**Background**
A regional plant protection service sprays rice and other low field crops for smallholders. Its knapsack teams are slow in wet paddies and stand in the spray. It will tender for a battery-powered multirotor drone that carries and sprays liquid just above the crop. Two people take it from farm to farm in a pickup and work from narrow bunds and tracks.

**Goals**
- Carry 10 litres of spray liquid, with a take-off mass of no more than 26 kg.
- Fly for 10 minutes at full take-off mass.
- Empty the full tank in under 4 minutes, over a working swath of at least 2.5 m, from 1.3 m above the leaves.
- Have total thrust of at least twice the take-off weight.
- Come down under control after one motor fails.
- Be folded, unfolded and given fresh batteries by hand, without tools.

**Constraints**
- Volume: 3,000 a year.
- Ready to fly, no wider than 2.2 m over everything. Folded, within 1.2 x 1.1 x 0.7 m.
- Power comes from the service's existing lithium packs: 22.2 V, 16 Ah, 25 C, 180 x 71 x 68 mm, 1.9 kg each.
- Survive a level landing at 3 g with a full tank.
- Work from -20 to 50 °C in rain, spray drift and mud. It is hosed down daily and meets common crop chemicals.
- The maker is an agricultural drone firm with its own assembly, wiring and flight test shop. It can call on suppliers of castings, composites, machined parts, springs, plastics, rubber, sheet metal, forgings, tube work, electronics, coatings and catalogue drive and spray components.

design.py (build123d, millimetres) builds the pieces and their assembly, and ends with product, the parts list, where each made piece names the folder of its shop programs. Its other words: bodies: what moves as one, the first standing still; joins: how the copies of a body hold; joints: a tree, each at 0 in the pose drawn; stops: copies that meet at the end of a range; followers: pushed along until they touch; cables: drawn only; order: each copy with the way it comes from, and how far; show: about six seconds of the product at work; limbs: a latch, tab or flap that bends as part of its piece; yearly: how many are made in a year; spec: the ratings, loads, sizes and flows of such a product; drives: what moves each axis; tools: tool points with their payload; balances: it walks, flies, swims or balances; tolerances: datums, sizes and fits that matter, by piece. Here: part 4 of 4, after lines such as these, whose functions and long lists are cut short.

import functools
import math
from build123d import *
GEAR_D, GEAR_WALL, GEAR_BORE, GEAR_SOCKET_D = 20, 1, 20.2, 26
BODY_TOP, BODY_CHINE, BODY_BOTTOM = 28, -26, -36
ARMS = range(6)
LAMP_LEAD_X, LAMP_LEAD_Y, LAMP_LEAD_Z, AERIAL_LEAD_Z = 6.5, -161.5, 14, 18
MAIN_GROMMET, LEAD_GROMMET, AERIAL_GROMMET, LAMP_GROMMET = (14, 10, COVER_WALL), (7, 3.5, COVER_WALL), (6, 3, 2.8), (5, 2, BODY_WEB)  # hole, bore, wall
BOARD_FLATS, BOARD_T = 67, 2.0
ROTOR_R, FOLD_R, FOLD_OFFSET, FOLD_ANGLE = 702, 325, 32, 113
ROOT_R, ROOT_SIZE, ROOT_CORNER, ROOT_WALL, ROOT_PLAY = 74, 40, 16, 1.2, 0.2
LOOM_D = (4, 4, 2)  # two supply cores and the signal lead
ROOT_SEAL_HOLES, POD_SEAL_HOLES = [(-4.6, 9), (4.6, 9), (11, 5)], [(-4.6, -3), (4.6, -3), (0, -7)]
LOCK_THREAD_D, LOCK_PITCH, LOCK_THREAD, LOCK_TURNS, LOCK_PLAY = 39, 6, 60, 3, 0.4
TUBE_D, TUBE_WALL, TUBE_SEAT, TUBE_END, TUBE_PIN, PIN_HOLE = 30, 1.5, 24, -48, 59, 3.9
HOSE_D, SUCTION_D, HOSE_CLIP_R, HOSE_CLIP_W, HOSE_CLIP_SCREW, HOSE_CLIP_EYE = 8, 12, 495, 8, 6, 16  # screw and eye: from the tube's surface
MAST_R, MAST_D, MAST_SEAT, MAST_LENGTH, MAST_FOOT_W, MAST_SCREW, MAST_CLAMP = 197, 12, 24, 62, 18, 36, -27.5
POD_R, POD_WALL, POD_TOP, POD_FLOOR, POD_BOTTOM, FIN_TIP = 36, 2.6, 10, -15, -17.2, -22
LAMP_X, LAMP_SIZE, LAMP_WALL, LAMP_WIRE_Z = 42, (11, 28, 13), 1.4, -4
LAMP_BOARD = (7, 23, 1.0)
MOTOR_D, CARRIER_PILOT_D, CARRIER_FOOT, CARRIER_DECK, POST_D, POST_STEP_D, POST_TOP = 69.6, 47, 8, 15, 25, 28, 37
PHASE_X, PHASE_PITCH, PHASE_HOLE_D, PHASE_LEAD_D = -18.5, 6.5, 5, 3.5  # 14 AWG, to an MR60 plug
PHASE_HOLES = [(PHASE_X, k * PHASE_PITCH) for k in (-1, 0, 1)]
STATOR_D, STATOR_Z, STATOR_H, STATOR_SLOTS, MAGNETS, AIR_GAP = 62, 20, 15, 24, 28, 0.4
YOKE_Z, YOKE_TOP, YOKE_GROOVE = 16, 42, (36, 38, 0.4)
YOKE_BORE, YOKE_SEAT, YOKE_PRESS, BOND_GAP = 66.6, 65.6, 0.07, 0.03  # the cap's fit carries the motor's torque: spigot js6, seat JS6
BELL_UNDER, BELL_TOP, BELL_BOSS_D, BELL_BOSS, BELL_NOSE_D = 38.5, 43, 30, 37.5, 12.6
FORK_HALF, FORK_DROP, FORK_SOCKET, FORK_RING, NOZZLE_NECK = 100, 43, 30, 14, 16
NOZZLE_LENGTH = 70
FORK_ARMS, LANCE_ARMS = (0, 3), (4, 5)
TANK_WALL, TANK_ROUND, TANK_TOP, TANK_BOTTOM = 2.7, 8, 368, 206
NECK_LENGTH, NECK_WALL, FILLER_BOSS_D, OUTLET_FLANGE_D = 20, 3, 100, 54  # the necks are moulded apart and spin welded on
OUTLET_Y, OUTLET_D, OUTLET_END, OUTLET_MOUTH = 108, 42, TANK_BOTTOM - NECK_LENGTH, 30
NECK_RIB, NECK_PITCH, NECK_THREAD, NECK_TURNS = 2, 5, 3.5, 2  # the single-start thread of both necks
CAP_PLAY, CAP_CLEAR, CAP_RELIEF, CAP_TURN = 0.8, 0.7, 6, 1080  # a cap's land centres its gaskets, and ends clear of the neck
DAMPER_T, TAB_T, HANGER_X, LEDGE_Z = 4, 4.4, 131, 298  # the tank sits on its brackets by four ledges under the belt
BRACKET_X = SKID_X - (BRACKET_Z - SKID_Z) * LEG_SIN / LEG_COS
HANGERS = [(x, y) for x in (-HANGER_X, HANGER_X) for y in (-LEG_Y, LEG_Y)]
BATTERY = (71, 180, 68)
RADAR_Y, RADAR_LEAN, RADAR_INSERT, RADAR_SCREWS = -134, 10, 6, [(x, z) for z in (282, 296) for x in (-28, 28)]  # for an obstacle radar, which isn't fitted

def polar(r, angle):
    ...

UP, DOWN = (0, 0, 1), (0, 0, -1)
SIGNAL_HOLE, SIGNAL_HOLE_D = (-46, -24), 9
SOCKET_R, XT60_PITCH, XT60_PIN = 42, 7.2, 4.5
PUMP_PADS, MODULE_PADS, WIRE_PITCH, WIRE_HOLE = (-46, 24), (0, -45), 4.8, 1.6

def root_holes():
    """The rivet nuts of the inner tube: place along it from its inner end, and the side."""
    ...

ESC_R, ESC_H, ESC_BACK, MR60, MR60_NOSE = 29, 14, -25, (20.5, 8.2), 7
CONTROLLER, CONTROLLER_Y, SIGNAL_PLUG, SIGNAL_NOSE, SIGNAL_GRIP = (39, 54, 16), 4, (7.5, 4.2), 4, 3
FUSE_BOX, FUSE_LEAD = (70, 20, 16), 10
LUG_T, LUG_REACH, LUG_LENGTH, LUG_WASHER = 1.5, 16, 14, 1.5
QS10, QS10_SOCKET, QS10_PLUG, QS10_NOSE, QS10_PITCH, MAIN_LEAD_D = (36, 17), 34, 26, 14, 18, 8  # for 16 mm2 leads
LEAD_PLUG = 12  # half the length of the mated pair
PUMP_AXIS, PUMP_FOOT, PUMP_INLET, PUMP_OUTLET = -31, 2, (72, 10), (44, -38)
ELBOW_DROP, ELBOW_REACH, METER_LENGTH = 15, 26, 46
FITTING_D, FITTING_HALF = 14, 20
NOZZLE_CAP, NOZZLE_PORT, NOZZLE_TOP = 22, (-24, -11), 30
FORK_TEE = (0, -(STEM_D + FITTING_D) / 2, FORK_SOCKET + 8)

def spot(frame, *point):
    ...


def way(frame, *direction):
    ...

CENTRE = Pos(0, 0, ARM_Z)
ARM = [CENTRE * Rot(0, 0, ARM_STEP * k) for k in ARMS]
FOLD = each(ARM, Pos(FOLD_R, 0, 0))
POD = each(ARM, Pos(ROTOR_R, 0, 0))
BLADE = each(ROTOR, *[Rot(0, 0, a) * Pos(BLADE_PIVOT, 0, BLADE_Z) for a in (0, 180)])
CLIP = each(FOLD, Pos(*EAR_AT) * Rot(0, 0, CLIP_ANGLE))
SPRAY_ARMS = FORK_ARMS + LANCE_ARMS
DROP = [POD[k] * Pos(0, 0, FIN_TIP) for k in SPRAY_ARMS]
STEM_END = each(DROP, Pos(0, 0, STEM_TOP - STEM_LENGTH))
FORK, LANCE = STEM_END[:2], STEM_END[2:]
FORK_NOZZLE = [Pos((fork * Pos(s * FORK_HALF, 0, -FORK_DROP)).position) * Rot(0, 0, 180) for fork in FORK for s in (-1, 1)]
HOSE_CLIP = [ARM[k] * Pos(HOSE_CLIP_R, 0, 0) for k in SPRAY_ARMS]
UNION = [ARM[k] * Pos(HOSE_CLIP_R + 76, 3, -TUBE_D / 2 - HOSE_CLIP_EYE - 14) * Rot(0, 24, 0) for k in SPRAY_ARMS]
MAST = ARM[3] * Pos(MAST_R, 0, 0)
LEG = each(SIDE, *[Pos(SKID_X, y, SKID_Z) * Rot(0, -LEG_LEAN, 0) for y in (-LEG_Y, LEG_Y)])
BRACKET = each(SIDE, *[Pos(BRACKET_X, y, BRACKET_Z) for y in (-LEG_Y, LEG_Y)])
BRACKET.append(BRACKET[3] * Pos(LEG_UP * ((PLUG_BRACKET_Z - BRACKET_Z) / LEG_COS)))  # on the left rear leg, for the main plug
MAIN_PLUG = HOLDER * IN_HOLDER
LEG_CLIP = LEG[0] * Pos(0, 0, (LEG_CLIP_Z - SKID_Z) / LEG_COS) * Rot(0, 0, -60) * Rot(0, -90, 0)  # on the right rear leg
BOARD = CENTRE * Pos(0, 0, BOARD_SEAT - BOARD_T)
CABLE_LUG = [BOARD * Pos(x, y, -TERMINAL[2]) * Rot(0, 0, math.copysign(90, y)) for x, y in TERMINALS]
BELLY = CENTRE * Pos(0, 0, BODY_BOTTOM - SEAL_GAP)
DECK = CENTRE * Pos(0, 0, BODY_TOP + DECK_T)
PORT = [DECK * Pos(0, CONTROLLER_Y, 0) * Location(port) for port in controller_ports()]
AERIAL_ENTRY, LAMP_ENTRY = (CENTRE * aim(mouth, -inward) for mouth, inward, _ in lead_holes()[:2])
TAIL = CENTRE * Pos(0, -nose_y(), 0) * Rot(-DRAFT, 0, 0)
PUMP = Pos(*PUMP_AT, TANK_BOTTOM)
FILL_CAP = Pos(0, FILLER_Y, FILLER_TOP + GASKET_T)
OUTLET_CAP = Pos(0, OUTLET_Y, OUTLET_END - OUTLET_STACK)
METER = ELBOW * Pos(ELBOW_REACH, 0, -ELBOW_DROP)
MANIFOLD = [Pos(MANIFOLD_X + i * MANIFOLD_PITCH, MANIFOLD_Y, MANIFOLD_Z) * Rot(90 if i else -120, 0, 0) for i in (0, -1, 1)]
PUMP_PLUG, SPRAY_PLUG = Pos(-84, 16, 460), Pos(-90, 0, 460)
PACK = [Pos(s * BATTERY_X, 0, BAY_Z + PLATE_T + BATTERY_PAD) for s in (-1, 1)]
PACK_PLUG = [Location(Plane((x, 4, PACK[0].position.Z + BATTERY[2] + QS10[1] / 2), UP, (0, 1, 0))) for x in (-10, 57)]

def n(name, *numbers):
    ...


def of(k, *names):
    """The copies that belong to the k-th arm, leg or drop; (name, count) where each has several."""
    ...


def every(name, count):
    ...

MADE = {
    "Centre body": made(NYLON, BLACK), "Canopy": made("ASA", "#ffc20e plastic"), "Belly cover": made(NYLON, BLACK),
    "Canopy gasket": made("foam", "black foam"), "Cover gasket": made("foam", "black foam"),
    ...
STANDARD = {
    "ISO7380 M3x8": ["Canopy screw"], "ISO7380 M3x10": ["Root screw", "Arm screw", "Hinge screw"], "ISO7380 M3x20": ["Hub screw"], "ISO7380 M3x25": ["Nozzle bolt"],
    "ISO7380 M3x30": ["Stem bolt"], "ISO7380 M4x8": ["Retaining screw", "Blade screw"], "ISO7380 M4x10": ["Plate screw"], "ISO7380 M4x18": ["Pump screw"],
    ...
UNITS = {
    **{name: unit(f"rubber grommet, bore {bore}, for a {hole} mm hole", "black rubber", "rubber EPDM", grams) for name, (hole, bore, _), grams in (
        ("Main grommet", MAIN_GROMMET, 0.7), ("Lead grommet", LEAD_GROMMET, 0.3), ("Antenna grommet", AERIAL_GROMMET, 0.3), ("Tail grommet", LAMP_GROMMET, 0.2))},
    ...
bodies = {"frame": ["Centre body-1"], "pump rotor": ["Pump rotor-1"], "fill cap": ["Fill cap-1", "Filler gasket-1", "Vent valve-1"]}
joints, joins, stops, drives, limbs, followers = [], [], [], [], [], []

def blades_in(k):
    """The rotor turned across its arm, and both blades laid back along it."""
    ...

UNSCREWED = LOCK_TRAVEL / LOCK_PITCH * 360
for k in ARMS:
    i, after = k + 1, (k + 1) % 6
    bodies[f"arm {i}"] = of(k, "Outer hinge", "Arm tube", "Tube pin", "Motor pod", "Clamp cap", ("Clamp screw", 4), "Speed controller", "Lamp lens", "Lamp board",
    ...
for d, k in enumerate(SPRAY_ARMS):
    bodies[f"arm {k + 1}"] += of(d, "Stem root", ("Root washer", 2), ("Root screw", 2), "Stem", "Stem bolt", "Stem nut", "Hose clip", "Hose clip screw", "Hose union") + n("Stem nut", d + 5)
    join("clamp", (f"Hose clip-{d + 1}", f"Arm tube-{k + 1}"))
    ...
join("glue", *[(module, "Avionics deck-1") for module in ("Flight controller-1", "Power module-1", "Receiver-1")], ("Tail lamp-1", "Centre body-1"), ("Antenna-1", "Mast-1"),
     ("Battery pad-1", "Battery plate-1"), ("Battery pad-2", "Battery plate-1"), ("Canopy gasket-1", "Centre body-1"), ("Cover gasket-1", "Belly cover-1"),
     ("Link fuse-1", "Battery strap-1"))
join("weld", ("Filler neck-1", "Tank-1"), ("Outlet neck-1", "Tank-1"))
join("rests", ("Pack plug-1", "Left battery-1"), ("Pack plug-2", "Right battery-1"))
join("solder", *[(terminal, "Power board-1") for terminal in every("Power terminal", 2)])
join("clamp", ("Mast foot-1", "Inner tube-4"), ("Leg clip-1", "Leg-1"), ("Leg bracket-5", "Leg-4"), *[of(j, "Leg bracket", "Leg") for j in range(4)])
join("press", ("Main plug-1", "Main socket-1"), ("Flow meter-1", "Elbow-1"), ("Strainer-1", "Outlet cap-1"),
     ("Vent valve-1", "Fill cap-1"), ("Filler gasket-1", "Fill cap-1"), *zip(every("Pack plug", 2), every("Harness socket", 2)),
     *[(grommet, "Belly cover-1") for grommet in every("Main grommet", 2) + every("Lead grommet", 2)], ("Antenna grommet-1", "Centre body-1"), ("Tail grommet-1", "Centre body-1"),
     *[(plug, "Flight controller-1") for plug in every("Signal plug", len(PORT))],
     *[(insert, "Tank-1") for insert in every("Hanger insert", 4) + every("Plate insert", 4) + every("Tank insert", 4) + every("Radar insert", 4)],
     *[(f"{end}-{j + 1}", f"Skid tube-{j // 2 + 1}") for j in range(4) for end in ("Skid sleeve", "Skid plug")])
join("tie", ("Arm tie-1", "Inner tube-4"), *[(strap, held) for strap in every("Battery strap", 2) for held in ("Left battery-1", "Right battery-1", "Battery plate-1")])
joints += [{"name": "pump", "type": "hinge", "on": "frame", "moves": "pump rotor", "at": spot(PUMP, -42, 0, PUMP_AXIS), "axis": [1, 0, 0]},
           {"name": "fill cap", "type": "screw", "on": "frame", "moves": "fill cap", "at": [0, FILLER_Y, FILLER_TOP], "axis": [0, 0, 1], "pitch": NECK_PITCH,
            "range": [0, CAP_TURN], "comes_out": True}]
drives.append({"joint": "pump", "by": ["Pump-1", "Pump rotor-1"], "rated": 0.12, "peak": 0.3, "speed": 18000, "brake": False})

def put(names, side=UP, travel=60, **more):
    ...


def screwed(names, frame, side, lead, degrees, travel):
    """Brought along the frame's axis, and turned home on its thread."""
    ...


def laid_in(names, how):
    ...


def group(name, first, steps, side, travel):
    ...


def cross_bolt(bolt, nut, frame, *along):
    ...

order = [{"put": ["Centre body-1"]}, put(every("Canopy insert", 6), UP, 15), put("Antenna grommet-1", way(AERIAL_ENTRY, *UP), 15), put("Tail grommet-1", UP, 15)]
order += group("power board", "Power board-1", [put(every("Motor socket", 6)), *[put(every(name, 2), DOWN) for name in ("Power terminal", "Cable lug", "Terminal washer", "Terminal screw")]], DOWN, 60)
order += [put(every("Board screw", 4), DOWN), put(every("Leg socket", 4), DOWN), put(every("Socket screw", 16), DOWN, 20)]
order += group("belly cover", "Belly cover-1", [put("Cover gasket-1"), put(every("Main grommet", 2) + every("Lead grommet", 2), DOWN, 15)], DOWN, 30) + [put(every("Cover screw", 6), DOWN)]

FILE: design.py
for k in ARMS:
    out, left, right = way(ARM[k], 1, 0, 0), way(ARM[k], 0, 1, 0), way(ARM[k], 0, -1, 0)
    screws, clip_screws = of(k, ("Hinge screw", 8)), of(k, ("Clip screw", 2))
    outer, inner = of(k, ("Bearing outer ring", 2)), of(k, ("Bearing inner ring", 2))
    nuts = [put(nut, way(ARM[k], *side), 12) for nut, (_, side) in zip(of(k, ("Tube nut", len(root_holes()))), root_holes())]
    order += group(f"inner tube {k + 1}", f"Inner tube-{k + 1}", nuts + [put(of(k, "Root seal"), way(ARM[k], -1, 0, 0), 15)], out, 120)
    order += [put(of(k, ("Arm screw", 2)), DOWN, 25), put(of(k, "Root collar"), out, 170)]
    if k == 3:
        order += [put("Mast foot-1", out, 150), put("Mast screw-1", right, 20)]
    order += [put(of(k, "Inner hinge"), out), put(screws[:2]), put(screws[2:4], DOWN), put(screws[4:6], left, 20), put(screws[6:], right, 20),
              put(of(k, "Stowage clip"), way(CLIP[k], 1, 0, 0), 30), put(clip_screws[0]), put(clip_screws[1], DOWN)]
    order += group(f"outer arm {k + 1}", f"Outer hinge-{k + 1}", [put(of(k, "Arm tube"), out, 70), put(of(k, "Tube pin"))], out, 70)
    order += [put(of(k, "Pivot bolt")), put(of(k, "Pivot nut"), DOWN), screwed(of(k, "Lock sleeve"), FOLD[k], (1, 0, 0), LOCK_PITCH, 360 * LOCK_TURNS + 30, 320)]
    if k in SPRAY_ARMS:
        d = SPRAY_ARMS.index(k)
        order += [put(of(d, "Hose clip"), out, 180), put(of(d, "Hose clip screw"), right, 20)]
    bell = group(f"bell {k + 1}", f"Bell cap-{k + 1}", [put(of(k, "Rotor shaft")), put(of(k, "Bell yoke"), DOWN), put(of(k, "Magnet ring"), DOWN)], UP, 50)
    order += [put(of(k, "Pod seal"), out, 20)]
    order += group(f"pod {k + 1}", f"Motor pod-{k + 1}", [put(of(k, "Pod pin"), DOWN), put(of(k, "Speed controller")), put(of(k, "Lamp board"), DOWN), put(of(k, "Lamp lens"), DOWN)], DOWN, 40)
    order += [put(of(k, "Clamp cap")), put(of(k, ("Clamp screw", 4)))]
    order += group(f"motor {k + 1}", f"Stator carrier-{k + 1}", [
        put([outer[0], inner[0]], DOWN, 20), put(of(k, "Bearing spacer")), put(of(k, "Preload spring")), put([outer[1], inner[1]], UP, 20), put(of(k, ("Phase grommet", 3))),
        put(of(k, "Stator")), put(of(k, "Phase plug"), DOWN), *bell, put(of(k, "Retaining washer"), DOWN), put(of(k, "Retaining screw"), DOWN)], UP, 30)
    order += [put(of(k, ("Carrier screw", 4)), DOWN), put(of(k, "Motor plug"))]
for j, leg in enumerate(LEG):
    order += [put(of(j, "Leg"), way(leg, *DOWN)), *cross_bolt(f"Gear bolt-{j + 1}", f"Gear nut-{j + 1}", leg, 0, 1, 0)]
order += [put("Leg clip-1", way(LEG[0], *DOWN), 450), put("Leg clip screw-1", way(LEG_CLIP, 0, -1, 0), 20)]
order += group("main socket", "Leg bracket-5", [put("Main socket-1", UP, 20), put("Plug bolt-1", UP, 25), put("Plug washer-1", DOWN, 15), put("Plug nut-1", DOWN, 15)], way(LEG[3], *DOWN), 450)
order += cross_bolt("Bracket bolt-5", "Bracket nut-5", LEG[3], 0, 1, 0)
order += group("tank", "Tank-1", [
    put("Filler neck-1"), put("Outlet neck-1", DOWN),
    put(every("Plate insert", 4)), put(every("Hanger insert", 4) + every("Tank insert", 4), DOWN), put(every("Radar insert", 4), (0, *polar(-1, -RADAR_LEAN)), 15),
    {"group": "outlet cap", "steps": [{"put": ["Outlet cap-1"]}, put("Outlet gasket-2"), put("Strainer-1"), put("Outlet gasket-1")]},
    screwed("@outlet cap", OUTLET_CAP, DOWN, NECK_PITCH, CAP_TURN, 40), put("Elbow-1", DOWN), put("Flow meter-1", (1, 0, 0), 30),
    put(n("Pump damper", 1, 3, 5, 7), DOWN), put(["Pump-1", "Pump rotor-1"], DOWN), put(n("Pump damper", 2, 4, 6, 8), DOWN), put(every("Pump sleeve", 4), DOWN),
    put(n("Tank washer", 5, 6, 7, 8), DOWN), put(every("Pump screw", 4), DOWN),
    put("Battery plate-1"), put(every("Battery pad", 2)), put(every("Tank washer", 4)), put(every("Plate screw", 4)),
    {"group": "fill cap", "steps": [{"put": ["Fill cap-1"]}, put(["Filler gasket-1", "Vent valve-1"], DOWN)]}, screwed("@fill cap", FILL_CAP, UP, NECK_PITCH, CAP_TURN, 40)], (0, 1, 0), 420)
# Each bracket is slid up its leg and screwed to the tank before it is clamped, so that it finds its own insert.
for j, leg in enumerate(LEG):
    down, mount = way(leg, *DOWN), HANGERS.index(tuple(spot(BRACKET[j], HANGER_X - BRACKET_X, 0, 0)[:2]))
    upper, lower = of(mount, ("Tank damper", 2))
    order += group(f"bracket {j + 1}", f"Leg bracket-{j + 1}", [put(upper, UP, 10), put(lower, DOWN, 10), put(of(mount, "Hanger sleeve"), DOWN, 20)], down, 320)
    order += [put(of(mount, "Hanger washer"), DOWN, 30), put(of(mount, "Hanger screw"), DOWN, 30), *cross_bolt(*of(j, "Bracket bolt", "Bracket nut"), leg, 0, 1, 0),
              put(of(j, "Skid tee"), down), *cross_bolt(f"Gear bolt-{j + 5}", f"Gear nut-{j + 5}", leg, 1, 0, 0)]
order.append(put(every("Skid tube", 2), (0, 1, 0), 350))
for j, leg in enumerate(LEG):
    end = way(leg, 0, -1 if j % 2 else 1, 0)
    order += [*cross_bolt(f"Gear bolt-{j + 9}", f"Gear nut-{j + 9}", leg, 1, 0, 0), put(of(j, "Skid sleeve"), end, 170), put(of(j, "Skid plug"), end, 20)]
order += [put(n("Hose tee", 1, 2, 3), (0, -1, 0)), put(["Pump plug-1", "Spray plug-1"], (-1, 0, 0))]
for d, drop in enumerate(DROP):
    order += [put(of(d, "Stem root"), DOWN), put(of(d, ("Root washer", 2)), DOWN), put(of(d, ("Root screw", 2)), DOWN), put(of(d, "Stem"), DOWN),
              *cross_bolt(*of(d, "Stem bolt", "Stem nut"), drop, 0, 1, 0), put(of(d, "Hose union"), DOWN)]
    if d < 2:
        order += [put(of(d, "Nozzle fork"), DOWN), *cross_bolt(f"Stem bolt-{d + 5}", f"Stem nut-{d + 5}", drop, 0, 1, 0), put(of(d, ("Fork nozzle", 2)), DOWN),
                  put(of(d, ("Nozzle nut", 2))), put(f"Hose tee-{d + 4}", way(drop, 0, -1, 0), 30), laid_in(of(d, "Tee tie"), "tied")]
    else:
        order += [put(of(d - 2, "Stem nozzle"), DOWN), *cross_bolt(f"Nozzle bolt-{d - 1}", f"Stem nut-{d + 5}", drop, 0, 1, 0)]
order += [put(every("Nozzle cap", 6), DOWN), put("Avionics deck-1"), put(every("Deck screw", 4)), put(["Flight controller-1", "Power module-1", "Receiver-1"]),
          put("Tail lamp-1", (0, -1, 0)), put("Mast-1"), put("Mast screw-2", (-1, 0, 0), 15), put("Antenna-1"), laid_in("Arm tie-1", "tied"),
          *[put(f"Signal plug-{j + 1}", way(port, *UP), SIGNAL_NOSE + 0.5) for j, port in enumerate(PORT)],
          {"put": ["Canopy gasket-1"], "path": [[0, 0, 25], [0, 380, 0]]}, {"put": ["Canopy-1"], "path": [[0, 0, 25], [0, 380, 0]]}, put(every("Canopy screw", 6))]
for k in ARMS:
    order += group(f"hub {k + 1}", f"Blade hub-{k + 1}", [put(of(k, ("Blade pin", 2)), DOWN, 25)], UP, 30)
order += [put(every("Blade spring", 12)), put(every("Propeller blade CW", 6) + every("Propeller blade CCW", 6)), put(every("Blade washer", 12)), put(every("Hub plate", 6)),
          put(every("Hub screw", 24) + every("Blade screw", 12)),
          put(["Left battery-1", "Right battery-1"], (0, -1, 0), 280),
          put(every("Pack plug", 2), UP, 15), {"put": every("Harness socket", 2), "path": [[0, -QS10_NOSE - 1, 0], [0, 0, 20]]}, put("Main plug-1", way(MAIN_PLUG, *UP), 20),
          laid_in(every("Battery strap", 2), "wound"), put("Link fuse-1", UP, 20)]


# Rails. 44.4 V: two 6S packs, each with its own QS10 plug, in series through a harness. 84 A in hover at 26 kg and 300 A for a few seconds, through the main plug
#   (the only hard stop) and two 16 mm2 leads to the power board's terminals. The packs' monitors only warn, as a cut-out would drop the craft; the 250 A fuse in the packs' link blows on a dead short.
#   Each speed controller (80 A) takes 14 A in hover and 50 A at most through its XT60 and two 12 AWG cores in the arm,
#   and drives its stator with 25 A, at most 57 A, through an MR60 plug and three short 14 AWG leads.
#   The pump's built-in driver takes 1.4 A, at most 2.7 A, from the board's 5 A fuse through a sealed plug.
#   5 V, 3 A: the power module, on the board's fused outlet, to the flight controller, and from there to receiver, antenna, tail lamp and flow meter.
#   5 V, 0.15 A: each speed controller, to its lamp board.
# Signals. The flight controller sends a pulse to each speed controller and to the pump, and stops them at the stick command or when the radio is lost.
#   It reads the packs' voltage from the power module, and lands the craft at 42 V.
RED, DARK, WHITE, YELLOW = "#b5211b rubber", "black rubber", "#d8d8d4 rubber", "#d9cf5a rubber"
WORLD = Pos(0, 0, 0)
cables = []


def run(body, frame, *points):
    """Points on a body, each x, y, z and perhaps a direction, in a frame of that body."""
    return [[body, spot(frame, *p[:3])] + ([way(frame, *Vector(p[3:]).normalized())] if len(p) > 3 else []) for p in points]


def cable(d, finish, *runs):
    points = [p for part in runs for p in part]
    for k, point in enumerate(points):
        if len(point) == 2:
            before, after = points[max(k - 1, 0)][1], points[min(k + 1, len(points) - 1)][1]
            ahead, behind = Vector(after) - Vector(point[1]), Vector(point[1]) - Vector(before)
            point.append([round(v, 4) for v in sum((s.normalized() for s in (ahead, behind) if s.length), Vector()).normalized()])
    cables.append({"d": d, "finish": finish, "through": points})


def plugged(port):
    """The start of a lead, at its plug in the flight controller."""
    return run("frame", PORT[port], (0, 0, SIGNAL_GRIP, *UP))


ALONG, BACK = (1, 0, 0), (-1, 0, 0)
LOOM_R, LOOM_TURNS = 10.8, 3
for k in ARMS:
    arm = f"arm {k + 1}"

    def down_the_arm(core, y, z):
        """Through the root seal, and coiled in the inner tube for the 63 mm that the fold draws out; then past the tube's pin and through the pod's seal to the speed controller."""
        first, last, quarters = ROOT_R + 28, FOLD_R - 30, 4 * LOOM_TURNS
        coil = [(first + (last - first) * q / quarters, *polar(LOOM_R, math.degrees(math.atan2(z, y)) + 90 * q)) for q in range(1, quarters)]
        return (run("frame", ARM[k], *[(ROOT_R + x, *ROOT_SEAL_HOLES[core], *ALONG) for x in (-1, 3)], (first, y, z, *ALONG), *coil) + run("frame", FOLD[k], (-30, y, z, *ALONG))
                + run(arm, FOLD[k], (40, y, z, *ALONG), (TUBE_PIN + 20, y, z, *ALONG)) + run(arm, POD[k], *[(x, *POD_SEAL_HOLES[core], *ALONG) for x in (TUBE_END - 8, ESC_BACK)]))

    for core, (y, finish) in enumerate(((-4.6, RED), (4.6, DARK))):
        cable(LOOM_D[core], finish, run("frame", ARM[k], (SOCKET_R, math.copysign(XT60_PITCH / 2, y), 0, *UP), (SOCKET_R + 13, y, 13, *ALONG)), down_the_arm(core, y, -1))
    cable(LOOM_D[2], WHITE, plugged(k), run("frame", PORT[k], (-8, 0, SIGNAL_GRIP + 8, *BACK)), run("frame", ARM[k], (SOCKET_R + 17, 11, 10)), down_the_arm(2, 8.5, 3))
    for p in PHASE_HOLES:
        cable(PHASE_LEAD_D, "#8a4a22 rubber", run(arm, POD[k], (*p, CARRIER_FOOT, *UP), (*p, STATOR_Z - 2.5, *UP)))
    for y, finish in ((-0.6, RED), (0.6, DARK)):
        cable(1, finish, run(arm, POD[k], (ESC_R, y, LAMP_WIRE_Z, *ALONG), (POD_R + 1.5, y, LAMP_WIRE_Z, *ALONG), (LAMP_X + 2.8 * y, 8.6, -LAMP_BOARD[2], 0, 1, 1)))

# Main leads, from the board round the left rear leg to the main socket; the harness, which puts the packs in series; each pack's own leads
POLE = QS10_PITCH / 2
for lug, s, finish in zip(CABLE_LUG, (1, -1), (RED, DARK)):
    cable(MAIN_LEAD_D, finish, run("frame", lug, (LUG_REACH, 0, -LUG_LENGTH, *DOWN)),
          run("frame", WORLD, (-40, 34 * s - 4, 442, -1, -0.2 - 0.2 * s, 0), (-132, -25 + 5 * s, 434, *BACK), (-169 - 7 * s, -60, 430, 0, -1, 0)),
          run("frame", MAIN_PLUG, (0, s * POLE, -QS10_SOCKET - 26, *UP), (0, s * POLE, -QS10_SOCKET, *UP)))
for pair, s, finish in zip(PACK_PLUG, (-1, 1), (DARK, RED)):
    cable(MAIN_LEAD_D, finish, run("frame", MAIN_PLUG, (0, s * POLE, QS10_PLUG, *UP)), run("frame", pair, (0, s * POLE, -QS10_SOCKET - 26, *UP), (0, s * POLE, -QS10_SOCKET, *UP)))
for pair, s in zip(PACK_PLUG, (1, -1)):  # the link, through its fuse
    cable(MAIN_LEAD_D, DARK, run("frame", pair, *[(0, s * POLE, -QS10_SOCKET - reach, *DOWN) for reach in (0, FUSE_LEAD)]))
for pack, pair in zip(PACK, PACK_PLUG):
    for s, finish in ((1, RED), (-1, DARK)):
        front, top = BATTERY[1] / 2, BATTERY[2] + 12
        cable(MAIN_LEAD_D, finish, run("frame", pack, (s * POLE, front, top - 50, 0, 1, 0), (s * POLE, front + 25, top - 25, *UP), (s * POLE, front, top, 0, -1, 0)),
              run("frame", pair, (0, s * POLE, QS10_PLUG, *DOWN)))

# Pump and flow meter, down the left side of the tank
for start, point, plug in ((run("frame", BOARD, (*PUMP_PADS, 0, *DOWN)), PUMP_PADS, PUMP_PLUG),
                           (plugged(7) + run("frame", DECK, (-12, -40, -3, *DOWN)) + run("frame", BOARD, (*SIGNAL_HOLE, 3, *DOWN)), SIGNAL_HOLE, SPRAY_PLUG)):
    cable(LEAD_GROMMET[1], DARK, start, run("frame", BELLY, (*point, -5, *DOWN)), run("frame", plug, (LEAD_PLUG, 0, 0, *BACK)))
cable(3.5, DARK, run("frame", PUMP_PLUG, (-LEAD_PLUG, 0, 0, *BACK)),
      run("frame", WORLD, (-130, 14, 436), (-153, 12, 386), (-166, 10, 311, *DOWN), (-128, -6, 232), (-66, -19, 188), (-44, -21, 186)), run("frame", PUMP, (-10, -15, -10, 0, 1, 0)))
for y, end in ((-1.4, run("frame", WORLD, (-62, -25, 186), (-36, -24, 186)) + run("frame", PUMP, (0, -15, -10, 0, 1, 0))),
               (1.4, run("frame", WORLD, (-70, 54, 196), (10, 70, 190)) + run("frame", METER, (20, -16, 8, 0, 1, 0)))):
    cable(2, DARK, run("frame", SPRAY_PLUG, (-LEAD_PLUG, y, 0, *BACK)), run("frame", WORLD, (-130, 1 + y, 438), (-150, 3 + y, 392), (-165, 3 + y, 311, *DOWN), (-128, 2 + 8 * y, 230)), end)

# Avionics
cable(3, RED, run("frame", BOARD, (*MODULE_PADS, BOARD_T, *UP)), run("frame", DECK, (-22, -38, -1, *UP), (-34, -37, 10), (-44, -25, 7, 0, 1, 0)))
cable(3, DARK, plugged(10), run("frame", DECK, (-27.5, 10, 7, *BACK)))
cable(2, WHITE, plugged(6), run("frame", DECK, (0, -52, 10, 0, -1, 0)))
cable(2, DARK, plugged(9), run("frame", DECK, (36, -30, 4), (30, -84, 3), (12, -130, 2)), run("frame", CENTRE, (LAMP_LEAD_X, LAMP_LEAD_Y + 7, BODY_TOP + 8, 0, -1, 0)),
      run("frame", LAMP_ENTRY, (0, 0, 1.5, *DOWN), (0, 0, -5, *DOWN)), run("frame", TAIL, (LAMP_LEAD_X, 5, LAMP_LEAD_Z, 0, -1, 0), (LAMP_LEAD_X, 0, LAMP_LEAD_Z, 0, -1, 0)))
cable(3, DARK, plugged(8), run("frame", DECK, (-26, 48, 10, *BACK), (-90, 36, 2.5), (-128, 40, 1)), run("frame", AERIAL_ENTRY, (0, 0, -5, *UP), (0, 0, 3, *UP)),
      run("frame", MAST, (-22, -66, 18, *ALONG), (8, -34, 24), (16, -10, 48, *UP), (16, -6, MAST_SEAT + MAST_LENGTH, *UP)))
cable(3, DARK, run("frame", FILL_CAP, (0, 13.5, 5.5, 0, 1, 0), (0, 50, 8, 0, 1, 0), (0, 67, -10, *DOWN), (0, FILLER_BOSS_D / 2, -28, 0, -1, 0)))  # the cap's tether

# Hoses: flow meter to pump, pump to three tees, and on to the four drops. Six 015 tips pass 3.2 L/min with 0.32 MPa at the pump.
cable(SUCTION_D, "#e6dc9a rubber", run("frame", METER, (METER_LENGTH, 0, 0, *ALONG), (METER_LENGTH + 42, -42, 6, 0, -1, 0)), run("frame", PUMP, (*PUMP_INLET, PUMP_AXIS, *BACK)))
cable(HOSE_D, YELLOW, run("frame", PUMP, (*PUMP_OUTLET, PUMP_AXIS, 0, -1, 0)), run("frame", MANIFOLD[0], (0, 0, FITTING_HALF, *DOWN), (0, 0, 5, *DOWN)))
cable(HOSE_D, YELLOW, run("frame", MANIFOLD[1], (0, 0, 0, *ALONG)), run("frame", MANIFOLD[2], (0, 0, 0, *ALONG)))
HOSE_WAYS = [
    run("frame", MANIFOLD[2], (0, 0, 0, *ALONG), (FITTING_HALF, 0, 0, *ALONG)) + run("frame", WORLD, (138, -50, 226), (185, -12, 290), (330, 0, 405)),
    run("frame", MANIFOLD[1], (0, 0, 0, *BACK), (-FITTING_HALF, 0, 0, *BACK)) + run("frame", WORLD, (-135, -48, 235), (-174, -26, 315), (-180, -18, 420), (-235, -6, 482), (-310, -3, 486)),
    run("frame", MANIFOLD[1], (0, 0, 5, *UP), (0, 0, FITTING_HALF, *UP)) + run("frame", WORLD, (-60, -130, 178), (-190, -106, 180), (-256, -104, 248), (-280, -112, 335), (-228, -180, 440), (-190, -300, 478)),
    run("frame", MANIFOLD[2], (0, 0, 5, *UP), (0, 0, FITTING_HALF, *UP)) + run("frame", WORLD, (102, -128, 232), (160, -108, 300))
    + run("frame", LEG_CLIP, *[(x, 3, -GEAR_D / 2 - HOSE_CLIP_EYE, *ALONG) for x in (-6, 6)]) + run("frame", WORLD, (140, -150, 470), (165, -280, 484))]
for d, k in enumerate(SPRAY_ARMS):
    arm = f"arm {k + 1}"
    clip = run(arm, HOSE_CLIP[d] * Pos(0, 3, -TUBE_D / 2 - HOSE_CLIP_EYE), (-75, 0, -12), (-6, 0, 0, *ALONG), (6, 0, 0, *ALONG))
    union = run(arm, UNION[d], (-FITTING_HALF, 0, 0, *ALONG), (FITTING_HALF, 0, 0, *ALONG))
    if k in FORK_ARMS:
        tee = FORK[d] * Pos(*FORK_TEE)
        cable(HOSE_D, YELLOW, HOSE_WAYS[d], clip, union, run(arm, tee, (-38, 4, 78), (0, 0, FITTING_HALF, *DOWN), (0, 0, 5, *DOWN)))
        top = NOZZLE_TOP - FORK_DROP
        ends = [run(arm, FORK[d], (s * FORK_HALF, 0, top - 12, 0, 0, -s), (s * FORK_HALF, 0, top, 0, 0, -s), (s * 72, -9, 26)) for s in (-1, 1)]
        cable(HOSE_D, YELLOW, ends[0], run(arm, tee, (-FITTING_HALF, 0, 0, *ALONG), (FITTING_HALF, 0, 0, *ALONG)), ends[1][::-1])
    else:
        cable(HOSE_D, YELLOW, HOSE_WAYS[d], clip, union, run(arm, STEM_END[d], (-66, 0, 95), (-62, 0, 22), (NOZZLE_PORT[0], 0, NOZZLE_PORT[1], *ALONG), (-10, 0, NOZZLE_PORT[1], *ALONG)))

SPIN = {f"rotor {k + 1}": 1440 if k % 2 else -1440 for k in ARMS}
PARKED = {joint: SPIN.get(joint, 0) + angle for k in ARMS for joint, angle in blades_in(k).items()}
show = [{"light": True, "seconds": 0.4}, {"move": {**SPIN, "pump": 2160}, "seconds": 3, "steady": True},
        {"move": {**PARKED, **{f"sleeve {k + 1}": UNSCREWED for k in ARMS}}, "seconds": 1.2}, {"move": {f"fold {k + 1}": FOLD_ANGLE for k in ARMS}, "seconds": 1.6}]
flows = [{"of": "water", "bar": 0.05, "in": [0, OUTLET_Y, OUTLET_END + 40], "out": spot(METER, METER_LENGTH - 1, 0, 0), "bore": 8}]
flows += [{"of": "water", "bar": 3.5, "in": spot(nozzle, 0, 0, NOZZLE_TOP - 2), "out": spot(nozzle, 0, 0, 2 - NOZZLE_LENGTH), "bore": 1} for nozzle in FORK_NOZZLE[:1]]
# Full thrust and torque of a rotor; a blade's pull at 5,900 rpm; the full tank with packs and pump, 16 kg, in a landing of 3 g.
loads = [{"on": "Blade hub-1", "newtons": 100, "way": list(UP)}, {"joint": "rotor 1", "newton_metres": 3},
         {"on": "Blade pin-1", "newtons": 2200, "way": way(BLADE[0], *ALONG), "at": spot(BLADE[0], 0, 0, 0)}, {"on": "Tank-1", "newtons": 470, "way": list(DOWN)}]
BELL_FIT_Z = (BELL_UNDER + YOKE_TOP) / 2
tolerances = {"Bell cap": {"features": [{"at": [(YOKE_SEAT + YOKE_PRESS) / 2, 0, BELL_FIT_Z], "size": "js6"}]},
              "Bell yoke": {"features": [{"at": [YOKE_SEAT / 2, 0, BELL_FIT_Z], "size": "JS6"}]}}

product = {
    "name": "Agricultural spraying hexacopter drone, 10 litres",
    "yearly": 3000,
    "pieces": {**{name: {"folder": name.lower().replace(" ", "_"), **piece} for name, piece in MADE.items()},
               **{name: {"bought": size, **({"material": "stainless steel 304"} if size.startswith(("ISO", "TAPPING")) else {})} for size, names in STANDARD.items() for name in names},
               **UNITS},
    "bodies": bodies, "joins": joins, "joints": joints, "stops": stops, "drives": drives, "limbs": limbs, "followers": followers, "cables": cables, "order": order,
    "tools": [{"on": "Tank-1", "at": [0, 30, TANK_BOTTOM], "payload_kg": 10}],
    "balances": True,
    "show": show,
    "tolerances": tolerances,
    "spec": {"grams": 15400, "volts": 44.4, "watts": 3700, "run_hours": 0.17, "size": [None, None, 620], "use": "drone, outdoor, wet", "celsius": [-20, 50],
             "flows": flows, "loads": loads},
}
